Subject: Folding crop-spraying quadcopter, 400 a year

Hello,

We supply and service spraying equipment for contractors who treat terraces, orchards and small wet fields where a tractor can't go. We want our own battery-powered folding quadcopter sprayer. We expect to take 400 a year and can pay about €4,000 each, ex works, without batteries.

It has to carry 10 litres (10 kg) and spray at least 2 l/min through the size 015 tips that we stock (0.57 l/min each at 2.8 bar). With a full tank it should hover for 0.16 h on 3.8 kW. It must run on our existing packs: 12 cells, 44.4 V, 8 Ah, 190 x 76 x 65 mm, 1.9 kg, with XT90-S plugs. For gusts we want total thrust of at least 1.4 times the laden weight.

Contractors start from farm tracks, so the blade tips must stay within a 2.5 m circle. For the road it must fit a space of 1,100 x 850 x 550 mm. One person folds and opens it by hand, with no tools and nothing to unplug. Ready to fly but with an empty tank, it may weigh 20 kg at most, so that two people can carry it over a ditch.

It lands on stubble: keep everything except the landing gear at least 80 mm off the ground. Nozzles will brush the crop, and each must stand a 20 N sideways push. It works at up to 40 °C in its own spray drift and is rinsed with a hose without pressure. Liquid spilt while filling must not reach the electronics.

Our customers do their own field repairs. Changing a blade or a spray tip should need hex keys at most.

Regards,
Purchasing, spraying equipment

# The design

## What ten litres and 0.16 hours ask for

I budget 16 kg ready to fly: 12 kg dry and 4 kg of battery. An aluminium frame may bring that to an estimated 17.7 kg, so I calculate with 28 kg laden: 275 N, or 69 N per rotor.

- **Energy:** 3.8 kW x 0.16 h = 608 Wh. One pack holds 44.4 x 8 = 355 Wh, so it takes two.
- **Spray:** 2 / 0.57 = 3.5 tips, so four, one under each rotor. They give 2.28 l/min and empty the tank in 4.4 minutes.
- **Structure:** 150 N at each rotor, for gusts. With an empty tank that is 600 / (16 x 9.81) = 3.8 g on the batteries.

## Rotors: torque sets the diameter

Four rotors of about 980 mm would fit the 2.5 m circle. But for the same thrust, torque grows with diameter. Pump and electronics take about 90 W of the 3.8 kW. With 782 mm rotors at an estimated 3,000 rpm and 85 % efficiency, hover takes 3,710 W / 4 x 0.85 / 314 rad/s = 2.5 N m. That is already the rated torque of the 81 x 20 mm outrunner, and 980 mm would ask for 3.1 N m. So 782 mm it is, driven directly. Neighbouring discs clear each other by 182 mm.

Ribs in the rotor cap draw air up through the windings, which matters at 40 °C.

## Folding, tank and frame: what was weighed

| Choice | Taken | Alternative | Why it loses |
|---|---|---|---|
| Arm fold | sideways on an upright pin | upward | rotor 369 mm above a hinge at 331 mm: over 700 mm high, and thrust would fold it |
| | | downward | 369 mm of arm under a hinge 331 mm up meets the ground |
| Tank | through the frame, with a sump | wholly on top | a flat floor has no low point for the outlet |
| | | wholly below | takes the room where the packs slide in |
| Plates and arm tubes | aluminium | carbon laminate | saves 0.3 kg on the tubes (0.75 against 0.43 kg), but works against the €4,000 |

The middle of the liquid lies 5 mm from the rotors' centre and level with the arms, so trim hardly changes as the tank empties.

The front arms fold back 132° onto stops in their hinges. The rear arms then fold forward until their pods meet the front tubes, where a spring leaf holds both.

## An arm joint that locks by hand

The worst bare section of the 35 x 1.5 mm tube is at the frame socket's mouth: 150 N x 464 mm / 1,268 mm³ = 55 MPa, against about 240 MPa yield.

At the hinge the moment is 150 x 0.369 = 55 N m. A sleeve with an M44 x 1.5 thread draws the two end faces together and takes up to 55 / 0.021 = 2.6 kN. It comes free in about seven turns. An O-ring is there to keep it from shaking loose; the preload that a hand gives has to be worked out, and its hold under vibration tested, before release.

The 5 mm pin sits 14 mm beside the tube's axis, so cable and hose pass through a 20 mm bore and stay connected. A coil in the outer tube gives 51 mm of slack; folding takes up to 42 mm. Slit rubber bungs at both ends keep the pull off the connections.

## Blades that swing and pods that clamp

Each blade turns on a bush 42 mm from the rotor's axis and swings outward along the arm for the road. At 4,600 rpm it pulls 0.063 kg x 0.171 m x 482² = 2.5 kN, which puts 13 MPa on the eye's net section. The notch there, fatigue and warm, damp polyamide aren't in that sum; they have to be worked out and then proved in a spin test.

The pod grips its tube between two halves with four screws; a key screw stops it turning. The shaft runs in two sealed 12 x 24 x 6 mm bearings.

## Liquid and electronics

The outlet sits low in the sump and feeds a strainer, pump, flow meter and tees. A foam arch under the canopy's rear edge turns spilt liquid off to the sides. A weep hole in each nozzle stem lets a leaking hose joint drain below the pod.

## Power path

Hover draws 3,800 / 44.4 = 86 A, 43 A through each XT90. The flight controller caps the total at 180 A for seconds, behind a 150 A fuse. The four battery leads are twisted into one bundle to spare the compass.

## Pieces, materials and processes at 400 a year

| Pieces | Material | Process and what it asks |
|---|---|---|
| Frame plates | 6061-T6, 3 mm | laser cut; flat, and held apart by spacers, rails, posts and sockets 40 mm high |
| Arm tubes, nozzle stems | 6061-T6 | sawn from tube, drilled and tapped |
| Hinge halves, lock sleeves | 7075-T6 | turned, then milled |
| Pod halves, blade saddles | 6061-T6 | milled; inside corners rounded for the cutter |
| Skids | 6061-T6, 18 x 2 mm tube | bent at 40 mm radius in the softer T4 state, then aged to T6 |
| Rack hoops; stop; slats | 6061-T6; 6061-T6; phenolic laminate | laser cut; sawn; routed |
| Tank | HDPE, 3 mm | rotationally moulded; threaded neck and spigot turned and welded on |
| Canopy | ASA, 2 mm | vacuum formed; 3° draft |
| Blades | PA6-GF30 | injection moulded; 3,200 a year carry two moulds |
| Filler cap; outlet cap | PP; acetal | injection moulded with a turned thread; turned |

Stators, magnet rings, controllers, pump, nozzles, fittings, bearings and electronics are bought; the motors' hubs, shafts and caps and the distribution board are our own.

## Assembly and field repair

The lower plate takes sockets, rails, skids, rack and plumbing. Finished arms go into their sockets, then come electronics and upper plate. The tank drops through the frame; canopy and packs follow, and propellers go on last.

A blade comes off with 2.5 and 3 mm hex keys: two strap screws and two pivot bolts. Spray tips change by hand.

## Check against the brief

| Target | Verdict |
|---|---|
| 10 litres | estimated 10.4; fill test. About 0.2 litre stays below the outlet elbow's bore |
| 2 l/min | met: 2.28 at 2.8 bar |
| 0.16 h hover on 3.8 kW | 710 Wh aboard for 608; power to be tested |
| Your packs | met: two, 153 mm wide together in a 160 mm rack |
| Thrust 1.4 times weight | estimated (180 / 86)^⅔ = 1.6 at the current cap; to be tested |
| 2.5 m circle | met: 2.18 m |
| 1,100 x 850 x 550 mm folded | met: about 910 x 750 x 490 mm |
| Folds by hand, nothing unplugged | folding met; cutting the power first without unplugging is missed, see the weak spot below |
| 20 kg with packs | budget 16 kg, estimate 17.7 kg; to be weighed |
| 80 mm ground clearance | met: 100 mm under the outlet cap |
| 20 N on a nozzle | to be tested: 8 MPa in the stem and its mount and about 10 MPa in the nozzle's neck are low, but the 3 mm pod cover that holds them isn't calculated |
| 40 °C, drift, rinsing, spills | to be tested |
| Hex keys at most | met |
| €4,000 | not shown: parts and labour have to be priced first; served by the aluminium frame, the vacuum-formed canopy and the rotationally moulded tank |

One trade-off I accept: a speed controller's lead is potted in, so replacing one means drawing a new lead through the arm.

Still open:

- The motors hover at their rated torque until the tank begins to empty. The winding temperature this gives at 40 °C has to be calculated; if it is too high, they need a larger stator.
- The windings are open to the air and only varnished; just the bearings are sealed. If the varnish fails in drift or rinsing, they must be sealed in resin.
- Some of the battery leads' field still reaches the compass and has to be corrected by the measured current.
- The skids still need a drop test.

One weak spot I don't accept: the battery plugs are the only hard disconnect; otherwise the motors stop by radio, while people fold the blades and carry the aircraft with its packs plugged in. Before release it needs a hand-operated battery isolator, which the model that follows doesn't have yet. Three things have to be worked out:

- a switch that carries 86 A in hover and 180 A for seconds, and breaks the 12 x 4.2 = 50.4 V of full packs;
- a way to charge the speed controllers' capacitors gently as it closes, which the anti-spark plugs then no longer do;
- a place within reach, sealed against drift and hose, that keeps the battery leads twisted past the compass.

design.py (build123d, millimetres) builds the pieces and their assembly, and ends with product, the parts list, where each made piece names the folder of its shop programs. Its other words: bodies: what moves as one, the first standing still; joins: how the copies of a body hold; joints: a tree, each at 0 in the pose drawn; stops: copies that meet at the end of a range; cables: drawn only; order: each copy with the way it comes from, and how far; show: about six seconds of the product at work; bends: pressed aside as the other moves; carries: the load of its use; yearly: how many are made in a year; spec: the ratings, loads, sizes and flows of such a product; drives: what moves each axis; tools: tool points with their payload; balances: it walks, flies, swims or balances; tolerances: datums, sizes and fits that matter, by piece. Part 1 of 3:

FILE: design.py
"""Folding four-rotor crop sprayer, 10 litres. The nose points along +x, the skids stand on z = 0."""
import math
from functools import cache
from itertools import accumulate

from build123d import *


# ---------------------------------------------------------------- main sizes

FRAME_LOW, FRAME_T, FRAME_GAP, PLATE_T = 308, 3, 40, 3
FLOOR, CEILING = FRAME_LOW + FRAME_T, FRAME_LOW + FRAME_T + FRAME_GAP
FRAME_TOP, ARM_Z = CEILING + FRAME_T, FLOOR + FRAME_GAP / 2
ROTOR_X, ROTOR_Y = 482, 505
ARM_ANGLE = {"front": 50, "rear": 132.5}
HINGE_AT = {"front": 369, "rear": 319}  # this and the next run from the rotor's axis inward
EAR_AT = {"front": 500, "rear": 494}
TUBE_D, TUBE_WALL = 35, 1.5
TUBE_BORE, SOCKET_D = TUBE_D - 2 * TUBE_WALL, TUBE_D + 0.1
PITCH = {3: 0.5, 4: 0.7, 5: 0.8, 6: 1}
CLEAR = {3: 3.4, 4: 4.5, 5: 5.5}
SUNK = {3: 6.8, 4: 9}  # countersinks for ISO 10642 heads
UP, DOWN = (Align.CENTER, Align.CENTER, Align.MIN), (Align.CENTER, Align.CENTER, Align.MAX)
SIDES = (1, -1)


def aim(at, way):
    """A place whose z axis points that way."""
    return Plane(Vector(at), z_dir=Vector(way)).location


def along_x(*at):
    return aim(at, (1, 0, 0))


def flip(point):
    return (-point[0], point[1])


def pairs(points):
    """Each point on the left and on the right."""
    return [(x, side * y) for x, y in points for side in SIDES]


def ring_of(radius, count, start=0):
    turns = [math.radians(start + 360 * k / count) for k in range(count)]
    return [(radius * math.cos(a), radius * math.sin(a)) for a in turns]


def outline(points, plane=Plane.XY):
    """A polygon as a face; a third number rounds that corner."""
    with BuildSketch(plane) as sketch:
        Polygon(*[p[:2] for p in points], align=None)
        for x, y, radius in (p for p in points if len(p) > 2):
            fillet(sketch.vertices().sort_by_distance((x, y, 0))[0], radius)
    return sketch.sketch


def about_z(*lines):
    """The half section of a turned piece from its outside and its bore, both as (z, radius) from the same end."""
    return outline([(r, z) for z, r in lines[0] + lines[1][::-1]], Plane.XZ)


def tapped(places, d, depth):
    """Blind tapped holes below these places; the core hole runs three pitches deeper and ends in the drill's point."""
    core, deep = (d - PITCH[d]) / 2, depth + 3 * PITCH[d]
    with Locations(*places):
        Cylinder(d / 2, depth, align=DOWN, mode=Mode.SUBTRACT)
        Cylinder(core, deep, align=DOWN, mode=Mode.SUBTRACT)
        with Locations((0, 0, -deep)):
            Cone(0, core, core * math.tan(math.radians(20)), align=DOWN, mode=Mode.SUBTRACT)


def bored(places, d, depth):
    with Locations(*places):
        Cylinder(d / 2, depth, align=DOWN, mode=Mode.SUBTRACT)


def at_height(points, z):
    return [Pos(x, y, z) for x, y in points]


def from_below(points, z):
    return [Pos(x, y, z) * Rot(180, 0, 0) for x, y in points]


def arm_place(end, side):
    """The rotor's axis at the height of the tube, with +x pointing outward along the arm."""
    return Pos(ROTOR_X if end == "front" else -ROTOR_X, side * ROTOR_Y, ARM_Z) * Rot(0, 0, side * ARM_ANGLE[end])


def ear_place(end, side):
    """Where the arm leaves the frame."""
    return arm_place(end, side) * Pos(-EAR_AT[end], 0, 0)


# ---------------------------------------------------------------- tank

TANK_WALL, TANK_BLEND = 3, 3
TANK_TAIL_R, TANK_NOSE_R, TANK_EDGE_R = 15, 9, 7
# Rows along x: half width, top of the side, lower shoulder (y, z), upper shoulder (y, z), crown.
TANK_ROWS = [(-214, 107, 390, 92, 412, 64, 430, 434), (-134, 114, 393, 98, 415, 68, 432, 437), (-54, 122, 394, 102, 413, 73, 431, 439),
             (26, 129, 391, 102, 402, 74, 426, 440), (106, 130, 388, 100, 395, 73, 423, 439), (186, 128, 384, 100, 394, 72, 421, 435)]
SUMP_BACK, SUMP_FRONT, SUMP_HALF, SUMP_FLOOR, SUMP_R = -21, 93, 78, 104, 12
NECK_X, NECK_D, NECK_TOP, NECK_MOUTH, NECK_PITCH = 72, 98, 469, 80, 3
SEAT_R, SEAT_WIDE, SEAT_HIGH = 44.5, 1, 1  # a narrow bead on the neck's rim sinks 0.5 into the seal at hand torque
GRIP_PATH, GRIP_D, GRIP_BEND = [(2, 418), (-36, 474), (-130, 468), (-176, 416)], 22, 26
SCOOP_X, SCOOP_SWEEP, SCOOP_R, SCOOP_FLOOR = -85, 55, 45, 427
OUTLET_Z, OUTLET_D, OUTLET_OUT, OUTLET_BORE, OUTLET_PITCH = 124, 30, 21, 18, 2
NECK_BOSS, NECK_HOLE, OUTLET_BOSS, OUTLET_HOLE = 448, 85, SUMP_FRONT + 5, 21  # the threaded neck and spigot are spin-welded onto these bosses
# Both caps seal 2 mm or more short of these bosses; the welds melt down by 1 at most.
TANK_INSERTS, INSERT_DROP = (16, 56), 11
INSERT_Z = FRAME_LOW - INSERT_DROP
FITTINGS = {"neck": (NECK_D, NECK_MOUTH, NECK_HOLE, NECK_TOP - NECK_BOSS, 2), "spigot": (OUTLET_D, OUTLET_BORE, OUTLET_HOLE, SUMP_FRONT + OUTLET_OUT - OUTLET_BOSS, 1)}


def tank_line(row):
    """One smooth line over the shoulders, from the left side to the right."""
    x, half, side, y1, z1, y2, z2, crown = row
    line = [Vector(y, z) for y, z in ((half, side - 16), (half, side), (y1, z1), (y2, z2), (y2 / 2, crown))]
    line += [Vector(-p.X, p.Y) for p in line[::-1]]
    for _ in range(2):
        line = [a + (b - a) * t for a, b in zip(line, line[1:]) for t in (0.25, 0.75)]
    return line[:1] + line[2:14:2] + line[15:19:3] + line[21:32:2] + line[-1:]


def tank_section(row, inset, lift, r):
    """The tank's back across x: a flat floor, lower edges of radius r, upright sides and the shoulders."""
    x, half, line, usual = *row[:2], tank_line(row), tank_line(TANK_ROWS[2])
    steps = [0, *accumulate((b - a).length for a, b in zip(usual, usual[1:]))]
    over = Edge.make_spline(line, [Vector(0, 1), Vector(0, -1)], parameters=steps, scale=False)
    ways = [over.tangent_at(p) for p in line]
    points = [Vector(x, p.X - w.Y * inset, p.Y + w.X * inset) for p, w in zip(line, ways)]
    knees = [Vector(x, s * (half - inset), FRAME_TOP + lift + r) for s in (1, -1)]
    feet = [Vector(x, s * (half - inset - r), FRAME_TOP + lift) for s in (1, -1)]
    top = Edge.make_spline(points, [Vector(0, 0, 0.7), Vector(0, 0, -0.7)], parameters=steps, scale=False)
    return Wire([top, Edge.make_line(points[-1], knees[1]), Edge.make_tangent_arc(knees[1], (0, 0, -1), feet[1]),
                 Edge.make_line(feet[1], feet[0]), Edge.make_tangent_arc(feet[0], (0, 1, 0), knees[0]), Edge.make_line(knees[0], points[0])])


def tank_end(row, way, round_r, inset):
    """The rounding of the tank's tail or nose, beyond a row."""
    turns = [math.radians(a) for a in (0, 20, 40, 60, 80)]
    return Solid.make_loft([tank_section((row[0] + way * (round_r - inset) * math.sin(a), *row[1:]), round_r - (round_r - inset) * math.cos(a),
                                         TANK_EDGE_R - (TANK_EDGE_R - inset) * math.cos(a), TANK_EDGE_R - inset) for a in turns])


@cache
def tank_skin(inset):
    """The tank's outside, or with inset = wall the room in it."""
    back = Solid.make_loft([tank_section(row, inset, inset, TANK_EDGE_R - inset) for row in TANK_ROWS])
    lofts = [tank_end(TANK_ROWS[0], -1, TANK_TAIL_R, inset), back, tank_end(TANK_ROWS[-1], 1, TANK_NOSE_R, inset)]
    seams = (TANK_ROWS[0][0], TANK_ROWS[-1][0])
    faces = [f for part in lofts for f in part.faces() if f.geom_type != GeomType.PLANE or all(abs(f.center().X - x) > 0.01 for x in seams)]
    with BuildPart() as pocket:  # for a threaded insert
        Cylinder(2.5 + inset, 8.5 + inset, align=UP)
        if inset:
            fillet(pocket.faces().sort_by(Axis.Z)[-1].edges(), inset)
    with BuildPart() as skin:
        add(Solid(Shell(faces)).fix())
        with Locations((SCOOP_X, 0, SCOOP_FLOOR + SCOOP_R + SCOOP_SWEEP)):
            Torus(SCOOP_SWEEP, SCOOP_R + inset, rotation=(90, 0, 0), mode=Mode.SUBTRACT)
        with BuildPart():
            with Locations(((SUMP_BACK + SUMP_FRONT) / 2, 0, SUMP_FLOOR + inset)):
                sump = Box(SUMP_FRONT - SUMP_BACK - 2 * inset, 2 * (SUMP_HALF - inset), FRAME_TOP + 25 - SUMP_FLOOR, align=UP)
            fillet(sump.edges(), SUMP_R - inset)
        fillet(skin.edges(Select.NEW), TANK_BLEND + inset)
        with Locations((NECK_X, 0, 410)):
            Cylinder(NECK_D / 2 - 0.5 - inset, NECK_BOSS - inset - 410, align=UP)
        fillet(skin.edges(Select.NEW), TANK_BLEND + inset)
        with BuildLine(Plane.XZ) as path:
            FilletPolyline(*GRIP_PATH, radius=GRIP_BEND)
        with BuildSketch(Plane(path.line @ 0, x_dir=(0, 1, 0), z_dir=path.line % 0)):
            Circle(GRIP_D / 2 - inset)
        sweep(path=path.line)
        fillet(skin.edges(Select.NEW), TANK_BLEND + inset)
        with Locations(along_x(OUTLET_BOSS - inset, 0, OUTLET_Z)):
            Cylinder(OUTLET_D / 2 - inset, 25, align=DOWN)
        fillet(skin.edges(Select.NEW), 1 + inset)
        with Locations(*[aim((x, side * (SUMP_HALF + 1), INSERT_Z), (0, -side, 0)) for x in TANK_INSERTS for side in (1, -1)]):
            add(pocket.part, mode=Mode.SUBTRACT)
    return skin.part


def make_tank():
    with BuildPart() as tank:
        add(tank_skin(0))
        add(tank_skin(TANK_WALL), mode=Mode.SUBTRACT)
        bored([Pos(NECK_X, 0, NECK_BOSS)], NECK_HOLE, 2 * TANK_WALL)
        bored([along_x(OUTLET_BOSS, 0, OUTLET_Z)], OUTLET_HOLE, 2 * TANK_WALL)
    return tank.part


def fitting_lines(kind):
    """Outside and bore of a weld-on fitting as (z, radius), from the pilot; its weld face is at z = 0."""
    d, mouth, hole, length, lead_in = FITTINGS[kind]
    rim = length - SEAT_HIGH if kind == "neck" else length
    outside = [(-TANK_WALL, hole / 2 - 0.5), (0.4 - TANK_WALL, hole / 2 - 0.1), (0, hole / 2 - 0.1), (0, d / 2 - 1), (1, d / 2), (rim - lead_in, d / 2), (rim, d / 2 - lead_in)]
    bore = [(-TANK_WALL, mouth / 2), (rim, mouth / 2)]
    if kind == "neck":
        outside += [(rim, SEAT_R + SEAT_WIDE), (length, SEAT_R + SEAT_WIDE / 2)]
        bore += [(rim, SEAT_R - SEAT_WIDE), (length, SEAT_R - SEAT_WIDE / 2)]
    return outside, bore


def fitting(kind):
    section = about_z(*fitting_lines(kind))
    with BuildPart() as ring:
        revolve(section, Axis.Z)
    return ring.part


def make_filler_neck():
    return fitting("neck")


def make_outlet_spigot():
    return fitting("spigot")


CAP_D, CAP_TOP, CAP_HIGH, CAP_WALL, CAP_RIBS, CAP_RIM = 103.6, 474, 24, 3, 20, 1
VENT_OFF, VENT_D, VENT_BOSS = -27, 5, 7.5
CAP_RELIEF, CAP_LEDGE, CAP_LEDGE_R = -11, 0.6, 47.2  # the thread ends here, and the seal's rim lies behind it on a ledge
SEAL_D, SEAL_BORE, SEAL_T = 97, 80, 2.5
SPOUT_D, SPOUT_DEEP, SPOUT_END, SPOUT_RELIEF, PORT_D, PORT_PITCH = 48, 15, 9, 4, 13.16, 1.337  # the port is G1/4
SPOUT_FLUTES, SPOUT_FLUTE_D = ring_of(27, 6), 16  # finger grips
STRAINER_RIM, STRAINER_SQUEEZE = 2, 0.4


def make_filler_cap():
    """Its top is at z = 0."""
    bore, r = NECK_D / 2, CAP_D / 2
    section = outline([(0, 0), (r - 5.5, 0), (r - 5, CAP_RIM), (r - 0.5, CAP_RIM, 2), (r, -CAP_HIGH), (bore + 0.3, -CAP_HIGH), (bore, 0.3 - CAP_HIGH),
                       (bore, -CAP_WALL - CAP_LEDGE), (CAP_LEDGE_R, -CAP_WALL - CAP_LEDGE), (CAP_LEDGE_R, -CAP_WALL), (0, -CAP_WALL)], Plane.XZ)
    with BuildPart() as cap:
        revolve(section, Axis.Z)
        with BuildSketch(Plane.XY.offset(-CAP_HIGH)):
            with PolarLocations(r - 0.4, CAP_RIBS, 9):
                RectangleRounded(3.2, 8, 1.2)
        extrude(amount=CAP_HIGH - 3, taper=1.5)
        with Locations((VENT_OFF, 0, -CAP_WALL)):
            Cone(VENT_D - 0.1, VENT_D, VENT_BOSS - CAP_WALL, align=DOWN)
        bored([Pos(VENT_OFF, 0, 0)], VENT_D, VENT_BOSS)
    return cap.part


def make_cap_seal():
    with BuildPart() as seal:
        Cylinder(SEAL_D / 2, SEAL_T, align=UP)
        Hole(SEAL_BORE / 2)
    return seal.part


def make_outlet_cap():
    """The floor of its bore is at z = 0, the port points up."""
    r, bore, port = SPOUT_D / 2, OUTLET_D / 2, PORT_D / 2
    section = outline([(port, SPOUT_END), (r - 2, SPOUT_END), (r, SPOUT_END - 2), (r, 0.5 - SPOUT_DEEP), (r - 0.5, -SPOUT_DEEP), (bore + 0.5, -SPOUT_DEEP), (bore, 0.5 - SPOUT_DEEP),
                       (bore, -SPOUT_RELIEF), (bore + 0.3, -SPOUT_RELIEF), (bore + 0.3, 0), (port, 0)], Plane.XZ)
    with BuildPart() as cap:
        revolve(section, Axis.Z)
        bored(at_height(SPOUT_FLUTES, SPOUT_END), SPOUT_FLUTE_D, SPOUT_END + SPOUT_DEEP)
    return cap.part


BRACKET_LEG, BRACKET_T, BRACKET_BOLTS, BRACKET_BOLT_Y, BRACKET_END = 20, 2, (0, 72), 90, 7
BRACKET_HOLE, WIDE_WASHER = 5.5, 1  # wide holes under large washers take up the moulding's scatter
BRACKET_X, BRACKET_LONG = sum(BRACKET_BOLTS) / 2, BRACKET_BOLTS[1] - BRACKET_BOLTS[0] + 2 * BRACKET_END


def make_tank_bracket():
    """An angle with its heel on the x axis, drawn upside down: the leg along y lies under the lower plate, the other on the sump."""
    section = outline([(0, 0), (BRACKET_LEG, 0), (BRACKET_LEG, BRACKET_T), (BRACKET_T, BRACKET_T), (BRACKET_T, BRACKET_LEG), (0, BRACKET_LEG)], Plane.YZ)
    with BuildPart() as bracket:
        extrude(section, amount=BRACKET_LONG / 2, both=True)
        bored(at_height([(x - BRACKET_X, BRACKET_BOLT_Y - SUMP_HALF) for x in BRACKET_BOLTS], BRACKET_T), BRACKET_HOLE, BRACKET_T)
        bored([aim((x - BRACKET_X, 0, INSERT_DROP), (0, -1, 0)) for x in TANK_INSERTS], BRACKET_HOLE, BRACKET_T)
    return bracket.part


# ---------------------------------------------------------------- canopy

CANOPY_WALL, CANOPY_R, CANOPY_DRAFT, CANOPY_HEM, CANOPY_BACK = 2, 5, 3, 304, 75
CANOPY_PLAN = [(CANOPY_BACK, 140), (160, 147), (222, 141), (263, 123), (334, 58), (334, 0)]
CANOPY_RIDGE = [(190, 443), (268, 424), (303, 398), (326, 376), (332, 350)]
PEAK, CHEEK, TEMPLE, CHIN = (266, 78, 426), (262, 120, 363), (229, 124, 392), (334, 58, 316)
CANOPY_FACETS = [(PEAK, CHEEK, CHIN), (PEAK, TEMPLE, CHEEK), ((150, 141, 392), (222, 138, 350), TEMPLE)]
CANOPY_CROWN, CANOPY_SHOULDER, CANOPY_TROUGH, CANOPY_SHELF = 443, (79, 426), (108, 402), (155, 390)
CANOPY_LAP = [(CANOPY_BACK, 131), (112, 106), (137, 79)]
CANOPY_LAP_MID = 141
NOTCH_FROM, NOTCH_TO, NOTCH_TOP, NOTCH_R = 147, 208, 352, 6
ANTENNA_ALONG, ANTENNA_Z, ANTENNA_HOLE = 20, 320, 6.5


def skirt_plane(k):
    """The outside of the skirt's k-th wall on the left: x along the hem toward the nose, z outward."""
    a, b = (Vector(*p, CANOPY_HEM) for p in CANOPY_PLAN[k:k + 2])
    along, lean = (b - a).normalized(), math.radians(CANOPY_DRAFT)
    return Plane(a, x_dir=along, z_dir=Vector(-along.Y, along.X, 0) * math.cos(lean) + Vector(0, 0, math.sin(lean)))


def on_skirt(k, along, z, side=1):
    """A point on that wall, on either side, and the way out of it."""
    wall = skirt_plane(k)
    point = wall.origin + wall.x_dir * along + wall.y_dir * ((z - CANOPY_HEM) / wall.y_dir.Z)
    return Vector(point.X, side * point.Y, point.Z), Vector(wall.z_dir.X, side * wall.z_dir.Y, wall.z_dir.Z)


@cache
def canopy_core():
    """The faceted nose, one edge radius under its skin."""
    planes = [skirt_plane(k) for k in range(len(CANOPY_PLAN) - 1)]
    planes += [Plane(a, z_dir=(Vector(b) - Vector(a)).cross(Vector(c) - Vector(a))) for a, b, c in CANOPY_FACETS]
    planes = [p if p.z_dir.dot(p.origin - Vector(200, 0, 340)) > 0 else p.reverse() for p in planes]
    planes += [Plane((p.origin.X, -p.origin.Y, p.origin.Z), z_dir=(p.z_dir.X, -p.z_dir.Y, p.z_dir.Z)) for p in planes if abs(p.z_dir.Y) > 1e-6]
    planes += [Plane((a[0], 0, a[1]), z_dir=(a[1] - b[1], 0, b[0] - a[0])) for a, b in zip(CANOPY_RIDGE, CANOPY_RIDGE[1:])]
    low = CANOPY_HEM - 40
    with BuildPart() as core:
        with BuildSketch(Plane.YZ.offset(CANOPY_BACK - 12)) as section:
            with BuildLine():
                ThreePointArc(flip(CANOPY_SHOULDER), (0, CANOPY_CROWN), CANOPY_SHOULDER)
                ThreePointArc(CANOPY_SHOULDER, CANOPY_TROUGH, CANOPY_SHELF)
                Polyline(CANOPY_SHELF, (CANOPY_SHELF[0], low), (-CANOPY_SHELF[0], low), flip(CANOPY_SHELF))
                ThreePointArc(flip(CANOPY_SHELF), flip(CANOPY_TROUGH), flip(CANOPY_SHOULDER))
            make_face()
            offset(amount=-CANOPY_R, kind=Kind.INTERSECTION)
        extrude(amount=300)
        for plane in planes:
            split(bisect_by=plane.offset(-CANOPY_R), keep=Keep.BOTTOM)
    return core.part


def canopy_skin(inset):
    return offset(canopy_core(), CANOPY_R - inset, kind=Kind.ARC, mode=Mode.PRIVATE)


def canopy_lap():
    """What is trimmed away behind the canopy's rear edge, seen from above."""
    with BuildSketch() as lap:
        with BuildLine():
            for side in (1, -1):
                a, b, c = [(x, side * y) for x, y in CANOPY_LAP]
                Polyline((0, 0), (0, side * 170), (CANOPY_BACK, side * 170), a, b, c)
            ThreePointArc(CANOPY_LAP[-1], (CANOPY_LAP_MID, 0), c)
        make_face()
        fillet([v for v in lap.vertices() if v.X > 100], 10)
    return lap.sketch


def make_canopy():
    outside, inside, lap = canopy_skin(0), canopy_skin(CANOPY_WALL), canopy_lap()
    with BuildPart() as canopy:
        add(outside)
        add(inside, mode=Mode.SUBTRACT)
        split(bisect_by=Plane.XY.offset(CANOPY_HEM))
        extrude(lap, amount=500, dir=(0, 0, 1), mode=Mode.SUBTRACT)
        with BuildSketch(Plane.XZ):
            with Locations(((NOTCH_FROM + NOTCH_TO) / 2, NOTCH_TOP - 40)):
                RectangleRounded(NOTCH_TO - NOTCH_FROM, 80, NOTCH_R)
        extrude(amount=200, both=True, mode=Mode.SUBTRACT)
        with Locations(*[aim(*on_skirt(3, ANTENNA_ALONG, ANTENNA_Z, side)) for side in (1, -1)]):
            Cylinder(ANTENNA_HOLE / 2, 10, mode=Mode.SUBTRACT)
    return canopy.part


DAM_X, DAM_T, DAM_HALF, DAM_SQUEEZE = 156, 6, 120, 1.5


def make_canopy_seal():
    """An arch of closed-cell foam under the canopy's rear edge. It presses on the tank, and turns spilt liquid off to the sides, behind the electronics."""
    share = (DAM_X - TANK_ROWS[-2][0]) / (TANK_ROWS[-1][0] - TANK_ROWS[-2][0])
    row = [a + (b - a) * share for a, b in zip(*TANK_ROWS[-2:])]
    inside, tank = canopy_skin(CANOPY_WALL), Face(tank_section(row, DAM_SQUEEZE, 0, TANK_EDGE_R))
    with BuildPart() as seal:
        with Locations((DAM_X, 0, FRAME_TOP + TANK_EDGE_R)):
            Box(DAM_T, 2 * DAM_HALF, CANOPY_CROWN - FRAME_TOP, align=(Align.MIN, Align.CENTER, Align.MIN))
        add(inside, mode=Mode.INTERSECT)
        extrude(tank, amount=2 * DAM_T, both=True, mode=Mode.SUBTRACT)
    return seal.part


LUG_WIDE, LUG_HIGH, LUG_LONG, LUG_SCREW, LUG_PILOT, LUG_GLUE = 14, 12, 16, 10, 4, 0.1
LUG_SPOTS = [(2, 22), (4, 34)]  # wall of the skirt, distance along it


def lug_places():
    """Each lug stands on the lower plate with +x toward the canopy's wall."""
    spots = [on_skirt(k, along, FLOOR + LUG_HIGH / 2, side) for k, along in LUG_SPOTS for side in SIDES]
    ways = [(point, Vector(out.X, out.Y, 0).normalized()) for point, out in spots]
    return [Plane(point - way * (CANOPY_WALL + LUG_GLUE), x_dir=way, z_dir=(0, 0, 1)).location for point, way in ways]


def make_canopy_lug():
    lean, half = LUG_HIGH / 2 * math.tan(math.radians(CANOPY_DRAFT)), LUG_HIGH / 2
    with BuildPart() as lug:
        extrude(outline([(-LUG_LONG, -half), (lean, -half), (-lean, half), (-LUG_LONG, half)], Plane.XZ), amount=LUG_WIDE / 2, both=True)
        bored([Pos(-LUG_SCREW, 0, half)], LUG_PILOT, LUG_HIGH)
    return lug.part


# ---------------------------------------------------------------- blades

ROOT_D, ROOT_T, ROOT_BORE, ROOT_NOSE, BLADE_LAND = 28, 11, 8.2, 28, 0.9  # the eye holds 2.5 kN at 4,600 rpm with 13 MPa on its net section
ROOT_SKIN, CORE_WIDE, CORE_R = 3.5, 2, 9  # narrow slots along the line of pull core the root from below
CORE_ARCS, CORE_SLOTS = [(57, 76), (160, 40), (227, 76)], [(8.5, 22, 0), (9, 17, 5), (9, 17, -5)]  # start and sweep; from x, to x, y
# Rows from the pivot outward: leading edge (y, z), trailing edge (y, z), thickness, fullness of the section.
# The blade is coned upward, so that its own pull takes the thrust's bending off the neck at every speed.
BLADE_ROWS = [(7, 11, 0, -11, 0, 6, 1), (20, 14, 0.5, -14, -0.5, 5.6, 0.8), (34, 17, 3, -19, -4, 5.3, 0.5), (50, 20, 5.5, -26, -8, 5, 0.2), (68, 23, 6.5, -31, -10, 4.7, 0),
              (92, 24, 7.5, -32, -8.5, 4.4, 0), (124, 24, 8, -30, -6, 4.2, 0), (160, 23, 9, -27, -2.5, 4, 0), (200, 22, 10, -23, 1, 3.7, 0), (240, 20, 11, -19, 4.5, 3.3, 0),
              (278, 17, 12.5, -15, 7.5, 2.8, 0), (308, 14, 13.5, -12, 10, 2.4, 0), (328, 12, 14.2, -10, 11.5, 2.1, 0), (340, 10.5, 14.6, -8.5, 12.4, 1.9, 0), (346, 8, 14.7, -7.5, 12.8, 1.7, 0), (349, 4, 14.4, -5.5, 13.1, 1.4, 0)]


def blade_line(row, hand, face):
    """Points from the leading to the trailing edge on the top (1), the camber line (0) or the underside (-1)."""
    x, y0, z0, y1, z1, thick, full = row
    points = []
    for s in (0, 0.05, 0.15, 0.3, 0.5, 0.7, 0.87, 1):
        foil, oval = 2.6 * math.sqrt(s) * (1 - s), math.sqrt(4 * s * (1 - s))
        half = (BLADE_LAND + (thick - BLADE_LAND) * (foil + (oval - foil) * full)) / 2
        camber = 0.16 * s * (1 - s) * (y0 - y1) * (1 - full)
        points.append(Vector(x, hand * (y0 + (y1 - y0) * s), z0 + (z1 - z0) * s + camber + face * half))
    return points


def blade_section(row, hand):
    top, under = blade_line(row, hand, 1), blade_line(row, hand, -1)[::-1]
    return Wire([Edge.make_spline(top), Edge.make_line(top[-1], under[0]), Edge.make_spline(under), Edge.make_line(under[-1], top[0])])


@cache
def make_blade_ccw():
    with BuildPart() as blade:
        add(Solid.make_loft([blade_section(row, 1) for row in BLADE_ROWS]))
        with BuildSketch():
            with BuildLine():
                rim = CenterArc((0, 0), ROOT_D / 2, 65, 230)
                Polyline(rim @ 1, (ROOT_NOSE, -2), (ROOT_NOSE, 2), rim @ 0)
            make_face()
        extrude(amount=ROOT_T / 2, both=True, taper=1.5)
        with BuildSketch(Plane.XY.offset(-ROOT_T / 2)):
            for start, sweep_angle in CORE_ARCS:
                SlotArc(Edge.make_circle(CORE_R, start_angle=start, end_angle=start + sweep_angle), CORE_WIDE)
            for x0, x1, y in CORE_SLOTS:
                SlotCenterPoint(((x0 + x1) / 2, y), (x1, y), CORE_WIDE)
        extrude(amount=ROOT_T - ROOT_SKIN, taper=1, mode=Mode.SUBTRACT)
        Cylinder(ROOT_BORE / 2, 2 * ROOT_T, mode=Mode.SUBTRACT)
    return blade.part


def make_blade_cw():
    other_hand = mirror(make_blade_ccw(), Plane.XZ)
    with BuildPart() as blade:
        add(other_hand)
    return blade.part


# ---------------------------------------------------------------- frame

TAIL_X, TAIL_HALF, WAIST_X, WAIST_HALF, EAR_HALF = -230, 106, 50, 132, 23
TAPER = math.degrees(math.atan2(WAIST_HALF - TAIL_HALF, WAIST_X - TAIL_X))
LOWER_NOSE = [(226, WAIST_HALF, 10), (259, 118, 10), (329, 55, 10)]
UPPER_NOSE = [(176, WAIST_HALF, 6), (208, 100, 8), (208, 54, 5), (184, 54, 5)]  # cut back over the motor plugs
SUMP_PLAY = 4
UPPER_WINDOWS, LOWER_WINDOWS = [(-214, -184, 50), (-150, -40, 66)], [(-150, -102, 66), (-68, -38, 66)]  # from x, to x, half width
BLOCK_LONG, BLOCK_SEAT, BLOCK_TAP = 40, 35, 6.5  # the arm socket's square block, from the ear's edge inward
FLARE_LONG, FLARE_D, FLARE_TIP = 36, 46, 38
BLOCK_SCREWS, BLOCK_KEY = pairs([(x, 16) for x in (-6, -20, -34)]), (-13, 0)  # the key screws go on into the stub
RAIL_WIDE, RAIL_WALL, RAIL_IN = 15, 3, 1
RAILS = {"side": (-16, 128, (-54, 0, 54)), "tail": (-196, 52, (-18, 18))}  # x of the middle, length, screws
WALL_X, WALL_HALF, TAB_WIDE, TABS, TAB_RELIEF = -227, 105, 20, (-80, 0, 80), 3.2
INLET_Y, INLET_Z, INLET_WIDE, INLET_HIGH, INLET_SCREW, LAMP_D, LAMP_HOLE_D = 51, 320, 22, 11, 15, 5, 5.1  # XT90 panel sockets
SPACERS = pairs([(x, BRACKET_BOLT_Y) for x in BRACKET_BOLTS] + [(-170, 22)])
SKID_D, SKID_WALL, SKID_BEND = 18, 2, 40
SKID_X, SKID_END, SKID_KNEE, SKID_Z, SKID_FOOT = 197, 62, 141, 296, (451, 334)
SOCKET_WIDE, SOCKET_LONG, SOCKET_UNDER, SOCKET_SCREWS, SOCKET_PLAY, SOCKET_SLIT = 25, 40, 12, (69, 85), 0.1, 1.5
POST_T, POST_WIDE, POST_TAP, POST_Y = 10, 30, 15, sum(SOCKET_SCREWS) / 2  # posts over the sockets lead the skids' load into both plates
HOOP_XS, HOOP_HALF, HOOP_BAR, HOOP_LOW, HOOP_CORNER, HOOP_TAP = (-216, -42), 88, 8, 200, 12, 11
STOP_WIDE, STOP_Y, STOP_SCREWS = 20, 45, [side * (HOOP_HALF - HOOP_BAR / 2) for side in SIDES]  # the bar across the front hoop, and its height on it
KEY_WAY = 8  # holes in the upper plate over the rack's screws
SLAT_YS, SLAT_WIDE, SLAT_END = (-52, 0, 52), 22, 8
RACK_X, RACK_SPAN = sum(HOOP_XS) / 2, HOOP_XS[1] - HOOP_XS[0]
PUMP_AT, PUMP_FEET, PUMP_DROP = (170, 0, 244), pairs([(-30, 16), (30, 16)]), 30
PUMP_BOLTS = [(PUMP_AT[0] + x, 30 + y) for x, y in PUMP_FEET]
METER_AT, METER_SCREWS, STANDOFF = (256, 26), [(-20, 0), (20, 0)], 10
UNDER = FRAME_LOW - STANDOFF  # flow meter and main tee hang on standoffs and come off from below
TEE_D, TEE_REACH, TEE_LUG = 13, 20, (10, 10)
TEES = {"front": Pos(128, 0, FLOOR + TEE_D / 2) * Rot(0, 0, -90), "rear": Pos(-88, 0, FLOOR + TEE_D / 2) * Rot(0, 0, -90), "main": Pos(METER_AT[0], -35, UNDER - TEE_D / 2) * Rot(0, 0, -90) * Rot(180, 0, 0)}
RADAR_AT, RADAR_SCREWS = (300, 0), pairs([(0, 18)])
BOARD_X, BOARD_LONG, BOARD_WIDE, BOARD_T, BOARD_HOLES = 250, 90, 100, 2, pairs([(-18, 44), (39, 44)])
HOSE_SLOTS, HOSE_SLOT = [(166, -6, -30), (163, -52, 0)], (36, 14)  # for oval grommets: middle and angle; length and width
LEAD_HOLES, LEAD_HOLE = [(248, 80), (308, 50), (308, -44)], 16  # for grommets
MAST_AT = (232, -60)


def moved(points, at):
    return [(at[0] + x, at[1] + y) for x, y in points]


def plan(places):
    return [(p.position.X, p.position.Y) for p in places]


def rail_place(kind, side):
    x = RAILS[kind][0]
    edge = TAIL_HALF + (x - TAIL_X) * math.tan(math.radians(TAPER))
    return Pos(x, side * (edge - RAIL_IN - RAIL_WIDE / 2), ARM_Z) * Rot(0, 0, side * TAPER)


def rail_screws():
    return plan(rail_place(kind, side) * Pos(x, 0, 0) for kind in RAILS for side in SIDES for x in RAILS[kind][2])


def arm_screws(points=(*BLOCK_SCREWS, BLOCK_KEY)):
    return plan(ear_place(end, side) * Pos(*p) for end in ARM_ANGLE for side in SIDES for p in points)


def socket_screws():
    return pairs([(end * SKID_X, y) for end in SIDES for y in SOCKET_SCREWS])


def hoop_screws():
    return pairs([(x, HOOP_HALF - HOOP_BAR / 2) for x in HOOP_XS])


def lower_holes():
    """The screw holes of the lower plate, by thread."""
    small = arm_screws() + rail_screws() + plan(p * Pos(*TEE_LUG) for p in TEES.values()) + plan(p * Pos(-LUG_SCREW, 0) for p in lug_places())
    small += moved(METER_SCREWS, METER_AT) + moved(RADAR_SCREWS, RADAR_AT) + moved(BOARD_HOLES, (BOARD_X, 0))
    return {3: small, 4: SPACERS + socket_screws() + hoop_screws() + PUMP_BOLTS + [MAST_AT]}


def upper_holes():
    return {3: arm_screws() + rail_screws(), 4: SPACERS + socket_screws()}


def hose_slots(z=0):
    return [Pos(x, y, z) * Rot(0, 0, angle) for x, y, angle in HOSE_SLOTS]


def plate_sketch(nose, windows):
    """Outline with an ear for each arm, the sump's opening, the rear wall's slots and the windows that lighten it."""
    ears = [Location(plan([ear_place(end, side) * Pos(-35, 0)])[0], side * ARM_ANGLE[end]) for end in ARM_ANGLE for side in SIDES]
    half = [(TAIL_X, TAIL_HALF, 3), (WAIST_X, WAIST_HALF), *nose]
    whole = outline([(x, -y, *r) for x, y, *r in half] + half[::-1])
    with BuildSketch() as sketch:
        add(whole)
        with Locations(*ears):
            RectangleRounded(70, 2 * EAR_HALF, 4)
        offset(amount=6)
        offset(amount=-6)
        with Locations(((SUMP_BACK + SUMP_FRONT) / 2, 0)):
            RectangleRounded(SUMP_FRONT - SUMP_BACK + 2 * SUMP_PLAY, 2 * (SUMP_HALF + SUMP_PLAY), SUMP_R + SUMP_PLAY, mode=Mode.SUBTRACT)
        with Locations((SUMP_FRONT, 0)):  # the outlet passes here as the tank goes in
            RectangleRounded(2 * (OUTLET_OUT + SUMP_PLAY), OUTLET_D + 2 * SUMP_PLAY, 8, mode=Mode.SUBTRACT)
        with Locations(*[(WALL_X + PLATE_T / 2, y) for y in TABS]):
            SlotCenterToCenter(TAB_WIDE, TAB_RELIEF, rotation=90, mode=Mode.SUBTRACT)
        for back, front, half_width in windows:
            with Locations(((back + front) / 2, 0)):
                RectangleRounded(front - back, 2 * half_width, 12, mode=Mode.SUBTRACT)
    return sketch.sketch


def make_lower_plate():
    sketch = plate_sketch(LOWER_NOSE, LOWER_WINDOWS)
    with BuildPart() as plate:
        extrude(sketch, amount=FRAME_T, dir=(0, 0, 1))
        with BuildSketch():
            with Locations(*hose_slots()):
                SlotOverall(*HOSE_SLOT)
            with Locations(*LEAD_HOLES):
                Circle(LEAD_HOLE / 2)
        extrude(amount=FRAME_T, mode=Mode.SUBTRACT)
        for d, points in lower_holes().items():
            bored(at_height(points, FRAME_T), CLEAR[d], FRAME_T)
    return plate.part


def make_upper_plate():
    sketch = plate_sketch(UPPER_NOSE, UPPER_WINDOWS)
    with BuildPart() as plate:
        extrude(sketch, amount=FRAME_T, dir=(0, 0, 1))
        bored(at_height(hoop_screws(), FRAME_T), KEY_WAY, FRAME_T)
        for d, points in upper_holes().items():
            with Locations(*at_height(points, FRAME_T)):
                CounterSinkHole(CLEAR[d] / 2, SUNK[d] / 2, FRAME_T, 90)
    return plate.part


def inlet_screws():
    return [(side * INLET_Y + way * INLET_SCREW, INLET_Z - ARM_Z) for side in SIDES for way in SIDES]


def make_rear_wall():
    """Drawn flat: x runs across the frame, y up."""
    with BuildPart() as wall:
        with BuildSketch():
            Rectangle(2 * WALL_HALF, FRAME_GAP)
            with Locations(*[(x, 0) for x in TABS]):
                Rectangle(TAB_WIDE, FRAME_GAP + 2 * FRAME_T - 0.4)
            with Locations(*pairs([(x + way * (TAB_WIDE + TAB_RELIEF) / 2, FRAME_GAP / 2) for x in TABS for way in SIDES])):
                Circle(TAB_RELIEF / 2, mode=Mode.SUBTRACT)
            with Locations(*[(side * INLET_Y, INLET_Z - ARM_Z) for side in SIDES]):
                RectangleRounded(INLET_WIDE + 0.4, INLET_HIGH + 0.4, 2, mode=Mode.SUBTRACT)
            Circle(LAMP_HOLE_D / 2, mode=Mode.SUBTRACT)
        extrude(amount=PLATE_T)
        bored(at_height(inlet_screws(), PLATE_T), CLEAR[3], PLATE_T)
    return wall.part


def rail(kind):
    _, length, screws = RAILS[kind]
    with BuildPart() as tube:
        with BuildSketch(Plane.YZ):
            Rectangle(RAIL_WIDE, FRAME_GAP)
            Rectangle(RAIL_WIDE - 2 * RAIL_WALL, FRAME_GAP - 2 * RAIL_WALL, mode=Mode.SUBTRACT)
        extrude(amount=length / 2, both=True)
        bored(at_height([(x, 0) for x in screws], FRAME_GAP / 2), 3, FRAME_GAP)
    return tube.part


def make_side_rail():
    return rail("side")


def make_tail_rail():
    return rail("tail")


def flare_bore():
    """As (x, radius), from the flare's tip to the shoulder on which the stub stops."""
    socket = SOCKET_D / 2
    return [(FLARE_LONG, socket + 0.5), (FLARE_LONG - 0.5, socket), (-BLOCK_SEAT, socket), (-BLOCK_SEAT, TUBE_BORE / 2), (-BLOCK_LONG, TUBE_BORE / 2)]


def flare_outside():
    return [(FLARE_LONG, FLARE_TIP / 2), (0, FLARE_D / 2), (0, 0.72 * FRAME_GAP)]


def make_arm_socket():
    """A square block between the plates that flares out onto the stub; the ear's edge is at x = 0."""
    outside, half = flare_outside(), FRAME_GAP / 2
    section = outline(flare_bore() + [(-BLOCK_LONG, outside[-1][1])] + outside[::-1])
    with BuildPart() as socket:
        revolve(section, Axis.X)
        Box(2 * BLOCK_LONG + 2, FRAME_GAP, FRAME_GAP, mode=Mode.INTERSECT)
        tapped(at_height(BLOCK_SCREWS, half) + from_below(BLOCK_SCREWS, -half), 3, BLOCK_TAP)
        bored(at_height([BLOCK_KEY], half), CLEAR[3], FRAME_GAP)
    return socket.part


def skid_points():
    half = [(SKID_X, SKID_END, SKID_Z), (SKID_X, SKID_KNEE, SKID_Z), (*SKID_FOOT, SKID_D / 2)]
    return half + [(-x, y, z) for x, y, z in half[::-1]]


def make_skid():
    with BuildPart() as skid:
        with BuildLine() as path:
            FilletPolyline(*skid_points(), radius=SKID_BEND)
        with BuildSketch(Plane(path.line @ 0, x_dir=(1, 0, 0), z_dir=path.line % 0)):
            Circle(SKID_D / 2)
            Circle(SKID_D / 2 - SKID_WALL, mode=Mode.SUBTRACT)
        sweep(path=path.line)
        bored(at_height([p for p in socket_screws() if p[1] > 0], SKID_Z + SKID_D / 2), CLEAR[4], SKID_D)
    return skid.part


def make_skid_socket():
    """Its bore runs along y from y = 0; two screws from below pin the tube and draw the slit shut."""
    top, half = FRAME_LOW - SKID_Z, SOCKET_WIDE / 2
    section = outline([(-half, -SOCKET_UNDER, 8), (half, -SOCKET_UNDER, 8), (half, top), (-half, top)], Plane.XZ)
    with BuildPart() as socket:
        extrude(section, amount=SOCKET_LONG, dir=(0, 1, 0))
        with Locations(aim((0, SOCKET_LONG, 0), (0, 1, 0))):
            CounterSinkHole((SKID_D + SOCKET_PLAY) / 2, (SKID_D + SOCKET_PLAY) / 2 + 0.5, SOCKET_LONG, 90)
        bored(at_height([(0, y - SKID_END) for y in SOCKET_SCREWS], top), CLEAR[4], top + SOCKET_UNDER)
        Box(half, SOCKET_LONG, SOCKET_SLIT, align=(Align.MIN, Align.MIN, Align.CENTER), mode=Mode.SUBTRACT)
    return socket.part


def post_screws():
    return [(0, y - POST_Y) for y in SOCKET_SCREWS]


def make_skid_post():
    with BuildPart() as post:
        Box(POST_T, POST_WIDE, FRAME_GAP, align=UP)
        tapped(at_height(post_screws(), FRAME_GAP) + from_below(post_screws(), 0), 4, POST_TAP)
    return post.part


def hoop_points():
    high, inner, corner = FRAME_LOW - HOOP_LOW, HOOP_HALF - HOOP_BAR, HOOP_CORNER - 5
    half = [(HOOP_HALF - HOOP_CORNER, 0, 6), (HOOP_HALF, HOOP_CORNER, 6), (HOOP_HALF, high), (inner, high), (inner, HOOP_BAR + corner, 4), (inner - corner, HOOP_BAR, 4)]
    return half + [(-x, *rest) for x, *rest in half[::-1]]


def make_rack_hoop():
    """Drawn flat: x runs across the frame, y up."""
    section = outline(hoop_points())
    with BuildPart() as hoop:
        extrude(section, amount=HOOP_BAR / 2, both=True)
        tapped([aim((side * (HOOP_HALF - HOOP_BAR / 2), FRAME_LOW - HOOP_LOW, 0), (0, 1, 0)) for side in SIDES], 4, HOOP_TAP)
        bored([aim((x, 0, 0), (0, -1, 0)) for x in SLAT_YS], 3, HOOP_BAR)
        bored([Pos(x, STOP_Y, HOOP_BAR / 2) for x in STOP_SCREWS], 3, HOOP_BAR)
    return hoop.part


def make_rack_stop():
    """The straps draw the packs forward against it. Drawn flat: x runs across the frame."""
    with BuildPart() as bar:
        Box(2 * HOOP_HALF, STOP_WIDE, PLATE_T, align=UP)
        bored([Pos(x, 0, PLATE_T) for x in STOP_SCREWS], CLEAR[3], PLATE_T)
    return bar.part


def make_rack_slat():
    with BuildPart() as slat:
        with BuildSketch():
            RectangleRounded(RACK_SPAN + 2 * SLAT_END, SLAT_WIDE, 3)
        extrude(amount=PLATE_T)
        with Locations(*[(end * RACK_SPAN / 2, 0, PLATE_T) for end in SIDES]):
            CounterSinkHole(CLEAR[3] / 2, SUNK[3] / 2, PLATE_T, 90)
    return slat.part


# ---------------------------------------------------------------- arms and their hinges
# Both halves and the sleeve lie along x, with the split at x = 0 and the upright pin beside the bore, toward +y.

# The arms fold sideways, so that thrust cannot fold them: the front ones back onto their stops, then the rear ones forward until their pods meet the front tubes.
FOLD = {"front": 132, "rear": 130.77}
COLLAR_D, BARREL_D, BEAD_D, HINGE_BORE, COLLAR_TAPER = 39.5, 42, 46, 20, 1.5
PIN_Y, PIN_D, PIN_LONG, PIN_PRESS, PIN_PLAY, KNUCKLE_R, KNUCKLE_ROOT, KNUCKLE_ROOM = 14, 5, 22, 0.02, 0.06, 5, 2.1, 7.1
TONGUE, FORK, FORK_DEEP, FORK_R, LEAD_IN = 14, 14.2, 10, 3.1, 0.5
LOCK_D, LOCK_PITCH, LOCK_THREAD, GROOVE_D, BEAD = 44, 1.5, (-21.5, -10), 41, (-29, -25.5)  # M44 x 1.5
INNER_END, INNER_SEAT, OUTER_SEAT, OUTER_SHOULDER, OUTER_END = -61, -19, 19, 23, 59
EAR_WIDE, EAR_LOW, EAR_END, EAR_SCREWS, EAR_Z, EAR_SLIT, SLIT_D, SLIT_CENTRE = 12, -28, -43, (-56.5, -47.5), -24, 1.5, 50, (-52, -36)
SLEEVE_D, SLEEVE_FROM, SLEEVE_CONE, SLEEVE_TO, SLEEVE_TIP, SLEEVE_TRAVEL = 49, -25, 20, 30, 43, 49
SLEEVE_MOUTH, SLEEVE_THREAD, SLEEVE_RELIEF = 44.6, (-20.5, -10), -7  # the mouth squeezes the O-ring by a tenth
FLUTES, FLUTE_D, FLUTE_DEEP, FLUTE_FROM = 20, 10, 0.9, -17
# Key screws clock each tube in its sockets: each as its place along the arm, and its angle from +y toward +z.
# They work in shear, and go in at 0.5 N m on their locking patch; glue and clamps carry the bending.
OUTER_KEYS = [(x, angle) for x in (34, 54) for angle in (0, 180)]
INNER_KEYS, POD_SEAT, POD_KEY = [(-36, 230), (-36, 310)], 52, (-71, 270)
KEY_SINK = 0.3  # the heads lie this far under the collar's crown, so that the sleeve slides over them
BUNG_T, BUNG_D, BUNG_OFF, BUNG_SLIT, CABLE_D, CABLE_WIDE, HOSE_D = 5, TUBE_BORE + 0.4, 6.5, 0.3, 5.5, 10, 6
POD_BUNG = -82  # from the rotor's axis


def outer_length(end):
    return HINGE_AT[end] - OUTER_SEAT - POD_SEAT


def stub_length(end):
    return EAR_AT[end] + BLOCK_SEAT - HINGE_AT[end] + INNER_SEAT


def radial(key, radius):
    """The point of a key screw's axis at this radius, and the way out of the tube."""
    x, (y, z) = key[0], ring_of(1, 1, key[1])[0]
    return (x, radius * y, radius * z), (0, y, z)


def tube_keys(end):
    """Along an outer tube, from its inner end."""
    return [(x - OUTER_SEAT, angle) for x, angle in OUTER_KEYS] + [(outer_length(end) + POD_SEAT + POD_KEY[0], POD_KEY[1])]


def stub_keys(end):
    return [(BLOCK_SEAT + BLOCK_KEY[0], angle) for angle in (90, 270)] + [(stub_length(end) - INNER_SEAT + x, angle) for x, angle in INNER_KEYS]


def arm_tube(length, keys):
    with BuildPart() as tube:
        with BuildSketch(Plane.YZ):
            Circle(TUBE_D / 2)
            Circle(TUBE_BORE / 2, mode=Mode.SUBTRACT)
        extrude(amount=length)
        bored([aim(*radial(key, TUBE_D / 2)) for key in keys], 3, 2 * TUBE_WALL)
    return tube.part


def make_front_tube():
    return arm_tube(outer_length("front"), tube_keys("front"))


def make_rear_tube():
    return arm_tube(outer_length("rear"), tube_keys("rear"))


def make_front_stub():
    return arm_tube(stub_length("front"), stub_keys("front"))


def make_rear_stub():
    return arm_tube(stub_length("rear"), stub_keys("rear"))


def make_stub_bung():
    """One grips cable and hose at each end of the arm, so that folding pulls on nothing else. It is slit, and goes onto them from the side."""
    with BuildPart() as bung:
        with BuildSketch():
            Circle(BUNG_D / 2)
            with Locations((BUNG_OFF, 0)):
                SlotOverall(CABLE_WIDE, CABLE_D, rotation=90, mode=Mode.SUBTRACT)
            with Locations((-BUNG_OFF, 0)):
                Circle(HOSE_D / 2, mode=Mode.SUBTRACT)
            with PolarLocations(BUNG_OFF + BUNG_D / 4, 2):
                Rectangle(BUNG_D / 2, BUNG_SLIT, mode=Mode.SUBTRACT)
        extrude(amount=BUNG_T)
    return bung.part


def knuckle_sketch(way):
    """Plan of the half that lies toward way: the face that shuts, the knuckle, and the slope that stops the fold."""
    rise = 15
    run = rise * math.tan(math.radians(FOLD["front"] / 2))
    with BuildSketch() as plan_view:
        corners = [(0, -40), (70, -40), (70, PIN_Y + rise), (run, PIN_Y + rise), (0, PIN_Y)]
        Polygon(*[(way * x, y) for x, y in corners[::way]], align=None)
        with Locations((0, PIN_Y)):
            Circle(KNUCKLE_R)
        fillet([v for v in plan_view.vertices() if abs(math.hypot(v.X, v.Y - PIN_Y) - KNUCKLE_R) < 0.01 and way * v.X > -0.01 and abs(v.Y - PIN_Y) > 1], KNUCKLE_ROOT)
    return plan_view.sketch


def pin_ends(height):
    return [aim((0, PIN_Y, way * height), (0, 0, way)) for way in SIDES]


def key_seats(keys):
    """Countersunk holes through a collar."""
    with Locations(*[aim(*radial(key, COLLAR_D / 2)) for key in keys]):
        Cone(CLEAR[3] / 2, SUNK[3] / 2 + KEY_SINK, (SUNK[3] - CLEAR[3]) / 2 + KEY_SINK, align=DOWN, mode=Mode.SUBTRACT)
        Cylinder(CLEAR[3] / 2, 4, align=DOWN, mode=Mode.SUBTRACT)


def inner_bore():
    """As (x, radius), from the tube's end."""
    socket, wide = SOCKET_D / 2, TUBE_BORE / 2
    return [(INNER_END, socket + 0.5), (INNER_END + 0.5, socket), (INNER_SEAT, socket), (INNER_SEAT, wide), (-17, wide), (-11, HINGE_BORE / 2)]


def inner_outside():
    """As (x, radius), from the bead to the knuckle: O-ring groove, thread and pilot."""
    bead, lock, groove, barrel = BEAD_D / 2, LOCK_D / 2, GROOVE_D / 2, BARREL_D / 2
    return [(BEAD[0], bead), (BEAD[1], bead), (BEAD[1], groove), (LOCK_THREAD[0], groove), (LOCK_THREAD[0], lock), (LOCK_THREAD[1] - 1, lock), (LOCK_THREAD[1], barrel), (KNUCKLE_R + 0.5, barrel)]

@cache
def make_inner_hinge():
    section = outline([*inner_bore(), (KNUCKLE_R + 0.5, HINGE_BORE / 2), *inner_outside()[::-1], (BEAD[0], COLLAR_D / 2), (INNER_END, COLLAR_D / 2)])
    knuckle = knuckle_sketch(-1)
    with BuildPart() as half:
        revolve(section, Axis.X)
        extrude(knuckle, amount=30, both=True, mode=Mode.INTERSECT)
        with BuildSketch(Plane.YZ.offset(INNER_END)) as ear:
            Circle(COLLAR_D / 2)
            with Locations((0, EAR_LOW / 2)):
                RectangleRounded(EAR_WIDE, -EAR_LOW, 1.5)
            fillet([v for v in ear.vertices() if -20 < v.Y < -15], 3.1)
            Circle(COLLAR_D / 2 - 0.5, mode=Mode.SUBTRACT)
        extrude(amount=EAR_END - INNER_END)
        with BuildSketch(Plane.XZ):
            RectangleRounded(2 * FORK_DEEP, FORK, FORK_R)
        extrude(amount=-30, mode=Mode.SUBTRACT)
        bored(pin_ends(30), 2 * KNUCKLE_ROOM, 30 - PIN_LONG / 2)
        with Locations(*pin_ends(PIN_LONG / 2)):
            CounterSinkHole((PIN_D - PIN_PRESS) / 2, PIN_D / 2 + LEAD_IN, PIN_LONG / 2, 90)
        with BuildSketch(Plane.XZ):
            with Locations((SLIT_CENTRE[0] - 20, SLIT_CENTRE[1])):
                SlotCenterToCenter(40, SLIT_D)
        extrude(amount=EAR_SLIT / 2, both=True, mode=Mode.SUBTRACT)
        screws = [aim((x, EAR_WIDE / 2, EAR_Z), (0, 1, 0)) for x in EAR_SCREWS]
        bored(screws, CLEAR[3], EAR_WIDE / 2)
        bored(screws, 3, EAR_WIDE)
        key_seats(INNER_KEYS)
    return half.part


def make_mirrored_inner_hinge():
    other_hand = mirror(make_inner_hinge(), Plane.XZ)
    with BuildPart() as half:
        add(other_hand)
    return half.part


def outer_bore():
    socket, wide = SOCKET_D / 2, TUBE_BORE / 2
    return [(OUTER_END, socket + 0.3), (OUTER_END - 0.3, socket), (OUTER_SEAT, socket), (OUTER_SEAT, wide), (17, wide), (11, HINGE_BORE / 2), (-KNUCKLE_R - 0.5, HINGE_BORE / 2)]


def on_shoulder(radius):
    """The 45 degree cone on which the sleeve centres and pulls."""
    return (OUTER_SHOULDER + BARREL_D / 2 - radius, radius)


def outer_outside():
    collar, barrel = COLLAR_D / 2, BARREL_D / 2
    return [(OUTER_END, collar - COLLAR_TAPER), (OUTER_END - COLLAR_TAPER, collar), on_shoulder(collar), on_shoulder(barrel), (-KNUCKLE_R - 0.5, barrel)]


def make_outer_hinge():
    """Turned over, it serves for either hand. A ring groove bevels the tongue's edges, to lead it into the fork."""
    section, knuckle = outline(outer_bore() + outer_outside()[::-1]), knuckle_sketch(1)
    bevel = outline([(KNUCKLE_R - LEAD_IN, 0), (KNUCKLE_R, -LEAD_IN), (KNUCKLE_R + LEAD_IN, 0)], Plane.XZ)
    groove = revolve(bevel, Axis.Z)
    with BuildPart() as half:
        revolve(section, Axis.X)
        extrude(knuckle, amount=30, both=True, mode=Mode.INTERSECT)
        bored(pin_ends(30), 2 * KNUCKLE_ROOM, 30 - TONGUE / 2)
        bored(pin_ends(30)[:1], PIN_D + PIN_PLAY, 60)
        with Locations(*pin_ends(TONGUE / 2)):
            add(groove, mode=Mode.SUBTRACT)
        key_seats(OUTER_KEYS)
    return half.part


def sleeve_bore():
    mouth, lock, pilot, lip = SLEEVE_MOUTH / 2, LOCK_D / 2, BARREL_D / 2 + 0.05, COLLAR_D / 2 + 0.1
    return [(SLEEVE_FROM, mouth + 0.4), (SLEEVE_FROM + 0.6, mouth), (SLEEVE_THREAD[0], mouth), (SLEEVE_THREAD[0], lock), (SLEEVE_THREAD[1], lock), (SLEEVE_THREAD[1], lock + 0.2),
            (SLEEVE_RELIEF, lock + 0.2), (SLEEVE_RELIEF, pilot), on_shoulder(pilot), on_shoulder(lip), (SLEEVE_TO, lip)]


def sleeve_outside():
    r = SLEEVE_D / 2
    return [(SLEEVE_FROM, r - 0.8), (SLEEVE_FROM + 0.8, r), (SLEEVE_CONE, r), (SLEEVE_TO, SLEEVE_TIP / 2)]


def flute_centres():
    return ring_of(SLEEVE_D / 2 - FLUTE_DEEP + FLUTE_D / 2, FLUTES, 9)


def make_lock_sleeve():
    """Its greased thread draws the halves' faces together; the O-ring under its mouth keeps it from running back."""
    section = outline(sleeve_bore() + sleeve_outside()[::-1])
    with BuildPart() as sleeve:
        revolve(section, Axis.X)
        for y, z in flute_centres():
            bored([along_x(SLEEVE_TO, y, z)], FLUTE_D, SLEEVE_TO - FLUTE_FROM)
    return sleeve.part


# ---------------------------------------------------------------- motor pods
# The rotor's axis is z; the arm tube comes from -x at z = 0.

POD_D, POD_DEEP, DECK_T, BAY_D, COVER_T = 92, 20, 4, 85, 3
NECK_R, NECK_HALF, NECK_OUT, NECK_SHOULDER, NECK_FLARE, NECK_FILLET, FLANGE_T, POD_GAP = 19.5, 22.5, 93, 55, 30, 5.1, 6, 0.5
POD_LUG, POD_SCREWS = (18, 57), pairs([(-87, 24.5), (-78, 24.5)])
PASSAGE_X, PASSAGE_WIDE, PASSAGE_FLOOR, PASSAGE_R = (-54, -32), 28, -17, 4.1
COVER_SCREWS, COVER_BOSS, COVER_TAP, LAMPS, LAMP_HOLE = ring_of(41, 4, 45), 4.5, 8, pairs([(-21, 18)]), 5
# The rotor cap's ribs draw air in through cover, deck and the gap under the can, up through the windings, and throw it out of the slit under the cap's rim.
INTAKE_R, INTAKE_WIDE, INTAKE_ARC, DECK_VENTS, DECK_VENT_D = 39, 6, 52, ring_of(31, 6, 30), 10
FAN_SLIT, SLIT_FLOOR = 2.5, 38.5
KEY_SPOT_D, KEY_SPOT = 6.6, 0.3
WINDOWS, WINDOW = (-80, -62), (9, 22)
HUB_FOOT, HUB_D, HUB_SINK, HUB_TOP, HUB_LIP, HUB_SCREWS, HUB_TAP, DECK_HOLE = 44, 40, 1, 29, 2, ring_of(16, 4, 45), 8, 21.5
BEARING_BORE, BEARING_D, BEARING_WIDE = 12, 24, 6  # 6901-2RS C3
BEARING_PRESS, SEAT_BAND = 0.015, 0.007  # the outer rings are pressed in with retaining compound for 150 C, and don't creep in the warm hub
UPPER_BEARING = HUB_TOP - HUB_LIP - BEARING_WIDE
SPACER_D, SPACER_BORE, SHAFT_SPACER_BORE = BEARING_D - 0.1, 21, BEARING_BORE + 0.1
SPACER_LONG = UPPER_BEARING + HUB_SINK - BEARING_WIDE
STACK_BAND = 0.02  # on both spacers and the seat's depth: they differ by less than the bearings' end play
STATOR_D, STATOR_Z, STATOR_HIGH, SLOTS, POLES = 81, 7, 20, 36, 40
CAN_D, CAN_BORE, CAN_LOW, CAN_TOP, ROTOR_TOP, CAP_SPIGOT, CAP_NOSE, CAP_WEB = 88, 85.2, 1.5, 34, 40, 2, 15.6, 2
FAN_POCKETS, FAN_INNER, FAN_OUTER, FAN_RIB = 6, 21, 40, 3
SHAFT_HEAD, SHAFT_HEAD_T, SHAFT_PRESS, SHAFT_TAP, SHAFT_SHORT = 18, 2, 12.04, 12, 0.5
SHAFT_WASHER_T = 2  # it bridges the shaft's end, and brings the screw's 4 kN to the inner rings
PIVOT_R, PAD_D, PAD_TOP, WASHER_T, BUSH_D, BUSH_BORE, STRAP_T = 42, 22, 52, 1.6, 7.95, 5.2, 3
DISC_T, DISC_FREE, DISC_FITTED, SHIM_T = 0.6, 1.05, 0.8, 0.5  # two disc springs in series press each root with 320 N
SPRING_GAP = 2 * DISC_FITTED + SHIM_T
SADDLE_SCREWS, SADDLE_FOOT, SADDLE_BLOCK, STRAP_SCREWS, STRAP_WAIST, STRAP_TAP = ring_of(15.5, 4, 45), 4.5, (52, 14), [(-12, 0), (12, 0)], 14, 8
SADDLE_SQUARE, BLADE_SWING, STRAP_BULGE, STRAP_EYE, STRAP_SLOT = 31, 119.5, 21, 5, (18, 29, 4)
STRAP_Z = PAD_TOP + SPRING_GAP + ROOT_T + 2 * WASHER_T
STEM_D, STEM_BORE, STEM_TOP, STEM_LOW, STEM_THREAD, NOZZLE_THREAD = 16, 11, -27, -150, 16, 14  # the nozzle screws into M12 x 1
MOUNT_FLANGE, MOUNT_T, MOUNT_D, MOUNT_LONG, MOUNT_SCREWS, HOSE_HOLE = 34, 3, 20, 55, ring_of(13.5, 4, 45), 13
STEM_KEY_Z = -72
WEEP_D, WEEP_Z = 3.4, STEM_LOW + STEM_THREAD + 3  # a leak runs out here and not up into the pod
POD_LOW = -POD_DEEP - COVER_T


def pod_plan():
    """Seen from above: the round, the neck that flares into it, and the lugs for the clamp screws."""
    end, half = POD_LUG[0] - NECK_OUT, POD_LUG[1] / 2
    lugs = outline([(-NECK_OUT, -half, 3), (end, -half, 4), (end + 8, 8 - half), (end + 8, half - 8), (end, half, 4), (-NECK_OUT, half, 3)])
    with BuildSketch() as sketch:
        Circle(POD_D / 2)
        Rectangle(NECK_OUT, 2 * NECK_HALF, align=(Align.MAX, Align.CENTER))
        fillet([v for v in sketch.vertices() if -POD_D / 2 < v.X < -POD_D / 4], NECK_FLARE)
        add(lugs)
        fillet([v for v in sketch.vertices() if abs(abs(v.Y) - NECK_HALF) < 0.01 and -72 < v.X < -60], NECK_FILLET)
    return sketch.sketch


def neck_waste(way):
    """Seen along the tube: what is cut from under (-1) or over (1) the neck's half round and its flanges."""
    with BuildSketch(Plane.YZ.offset(-NECK_OUT)) as waste:
        with Locations((0, way * (FLANGE_T + POD_GAP + 15))):
            Rectangle(80, 30)
        Circle(NECK_R, mode=Mode.SUBTRACT)
        fillet([v for v in waste.vertices() if 1 < abs(v.X) < 30], NECK_FILLET)
    return waste.sketch


def tube_seat():
    with Locations(aim((-NECK_OUT, 0, 0), (-1, 0, 0))):
        CounterSinkHole(TUBE_D / 2, TUBE_D / 2 + LEAD_IN, NECK_OUT - POD_SEAT, 90)
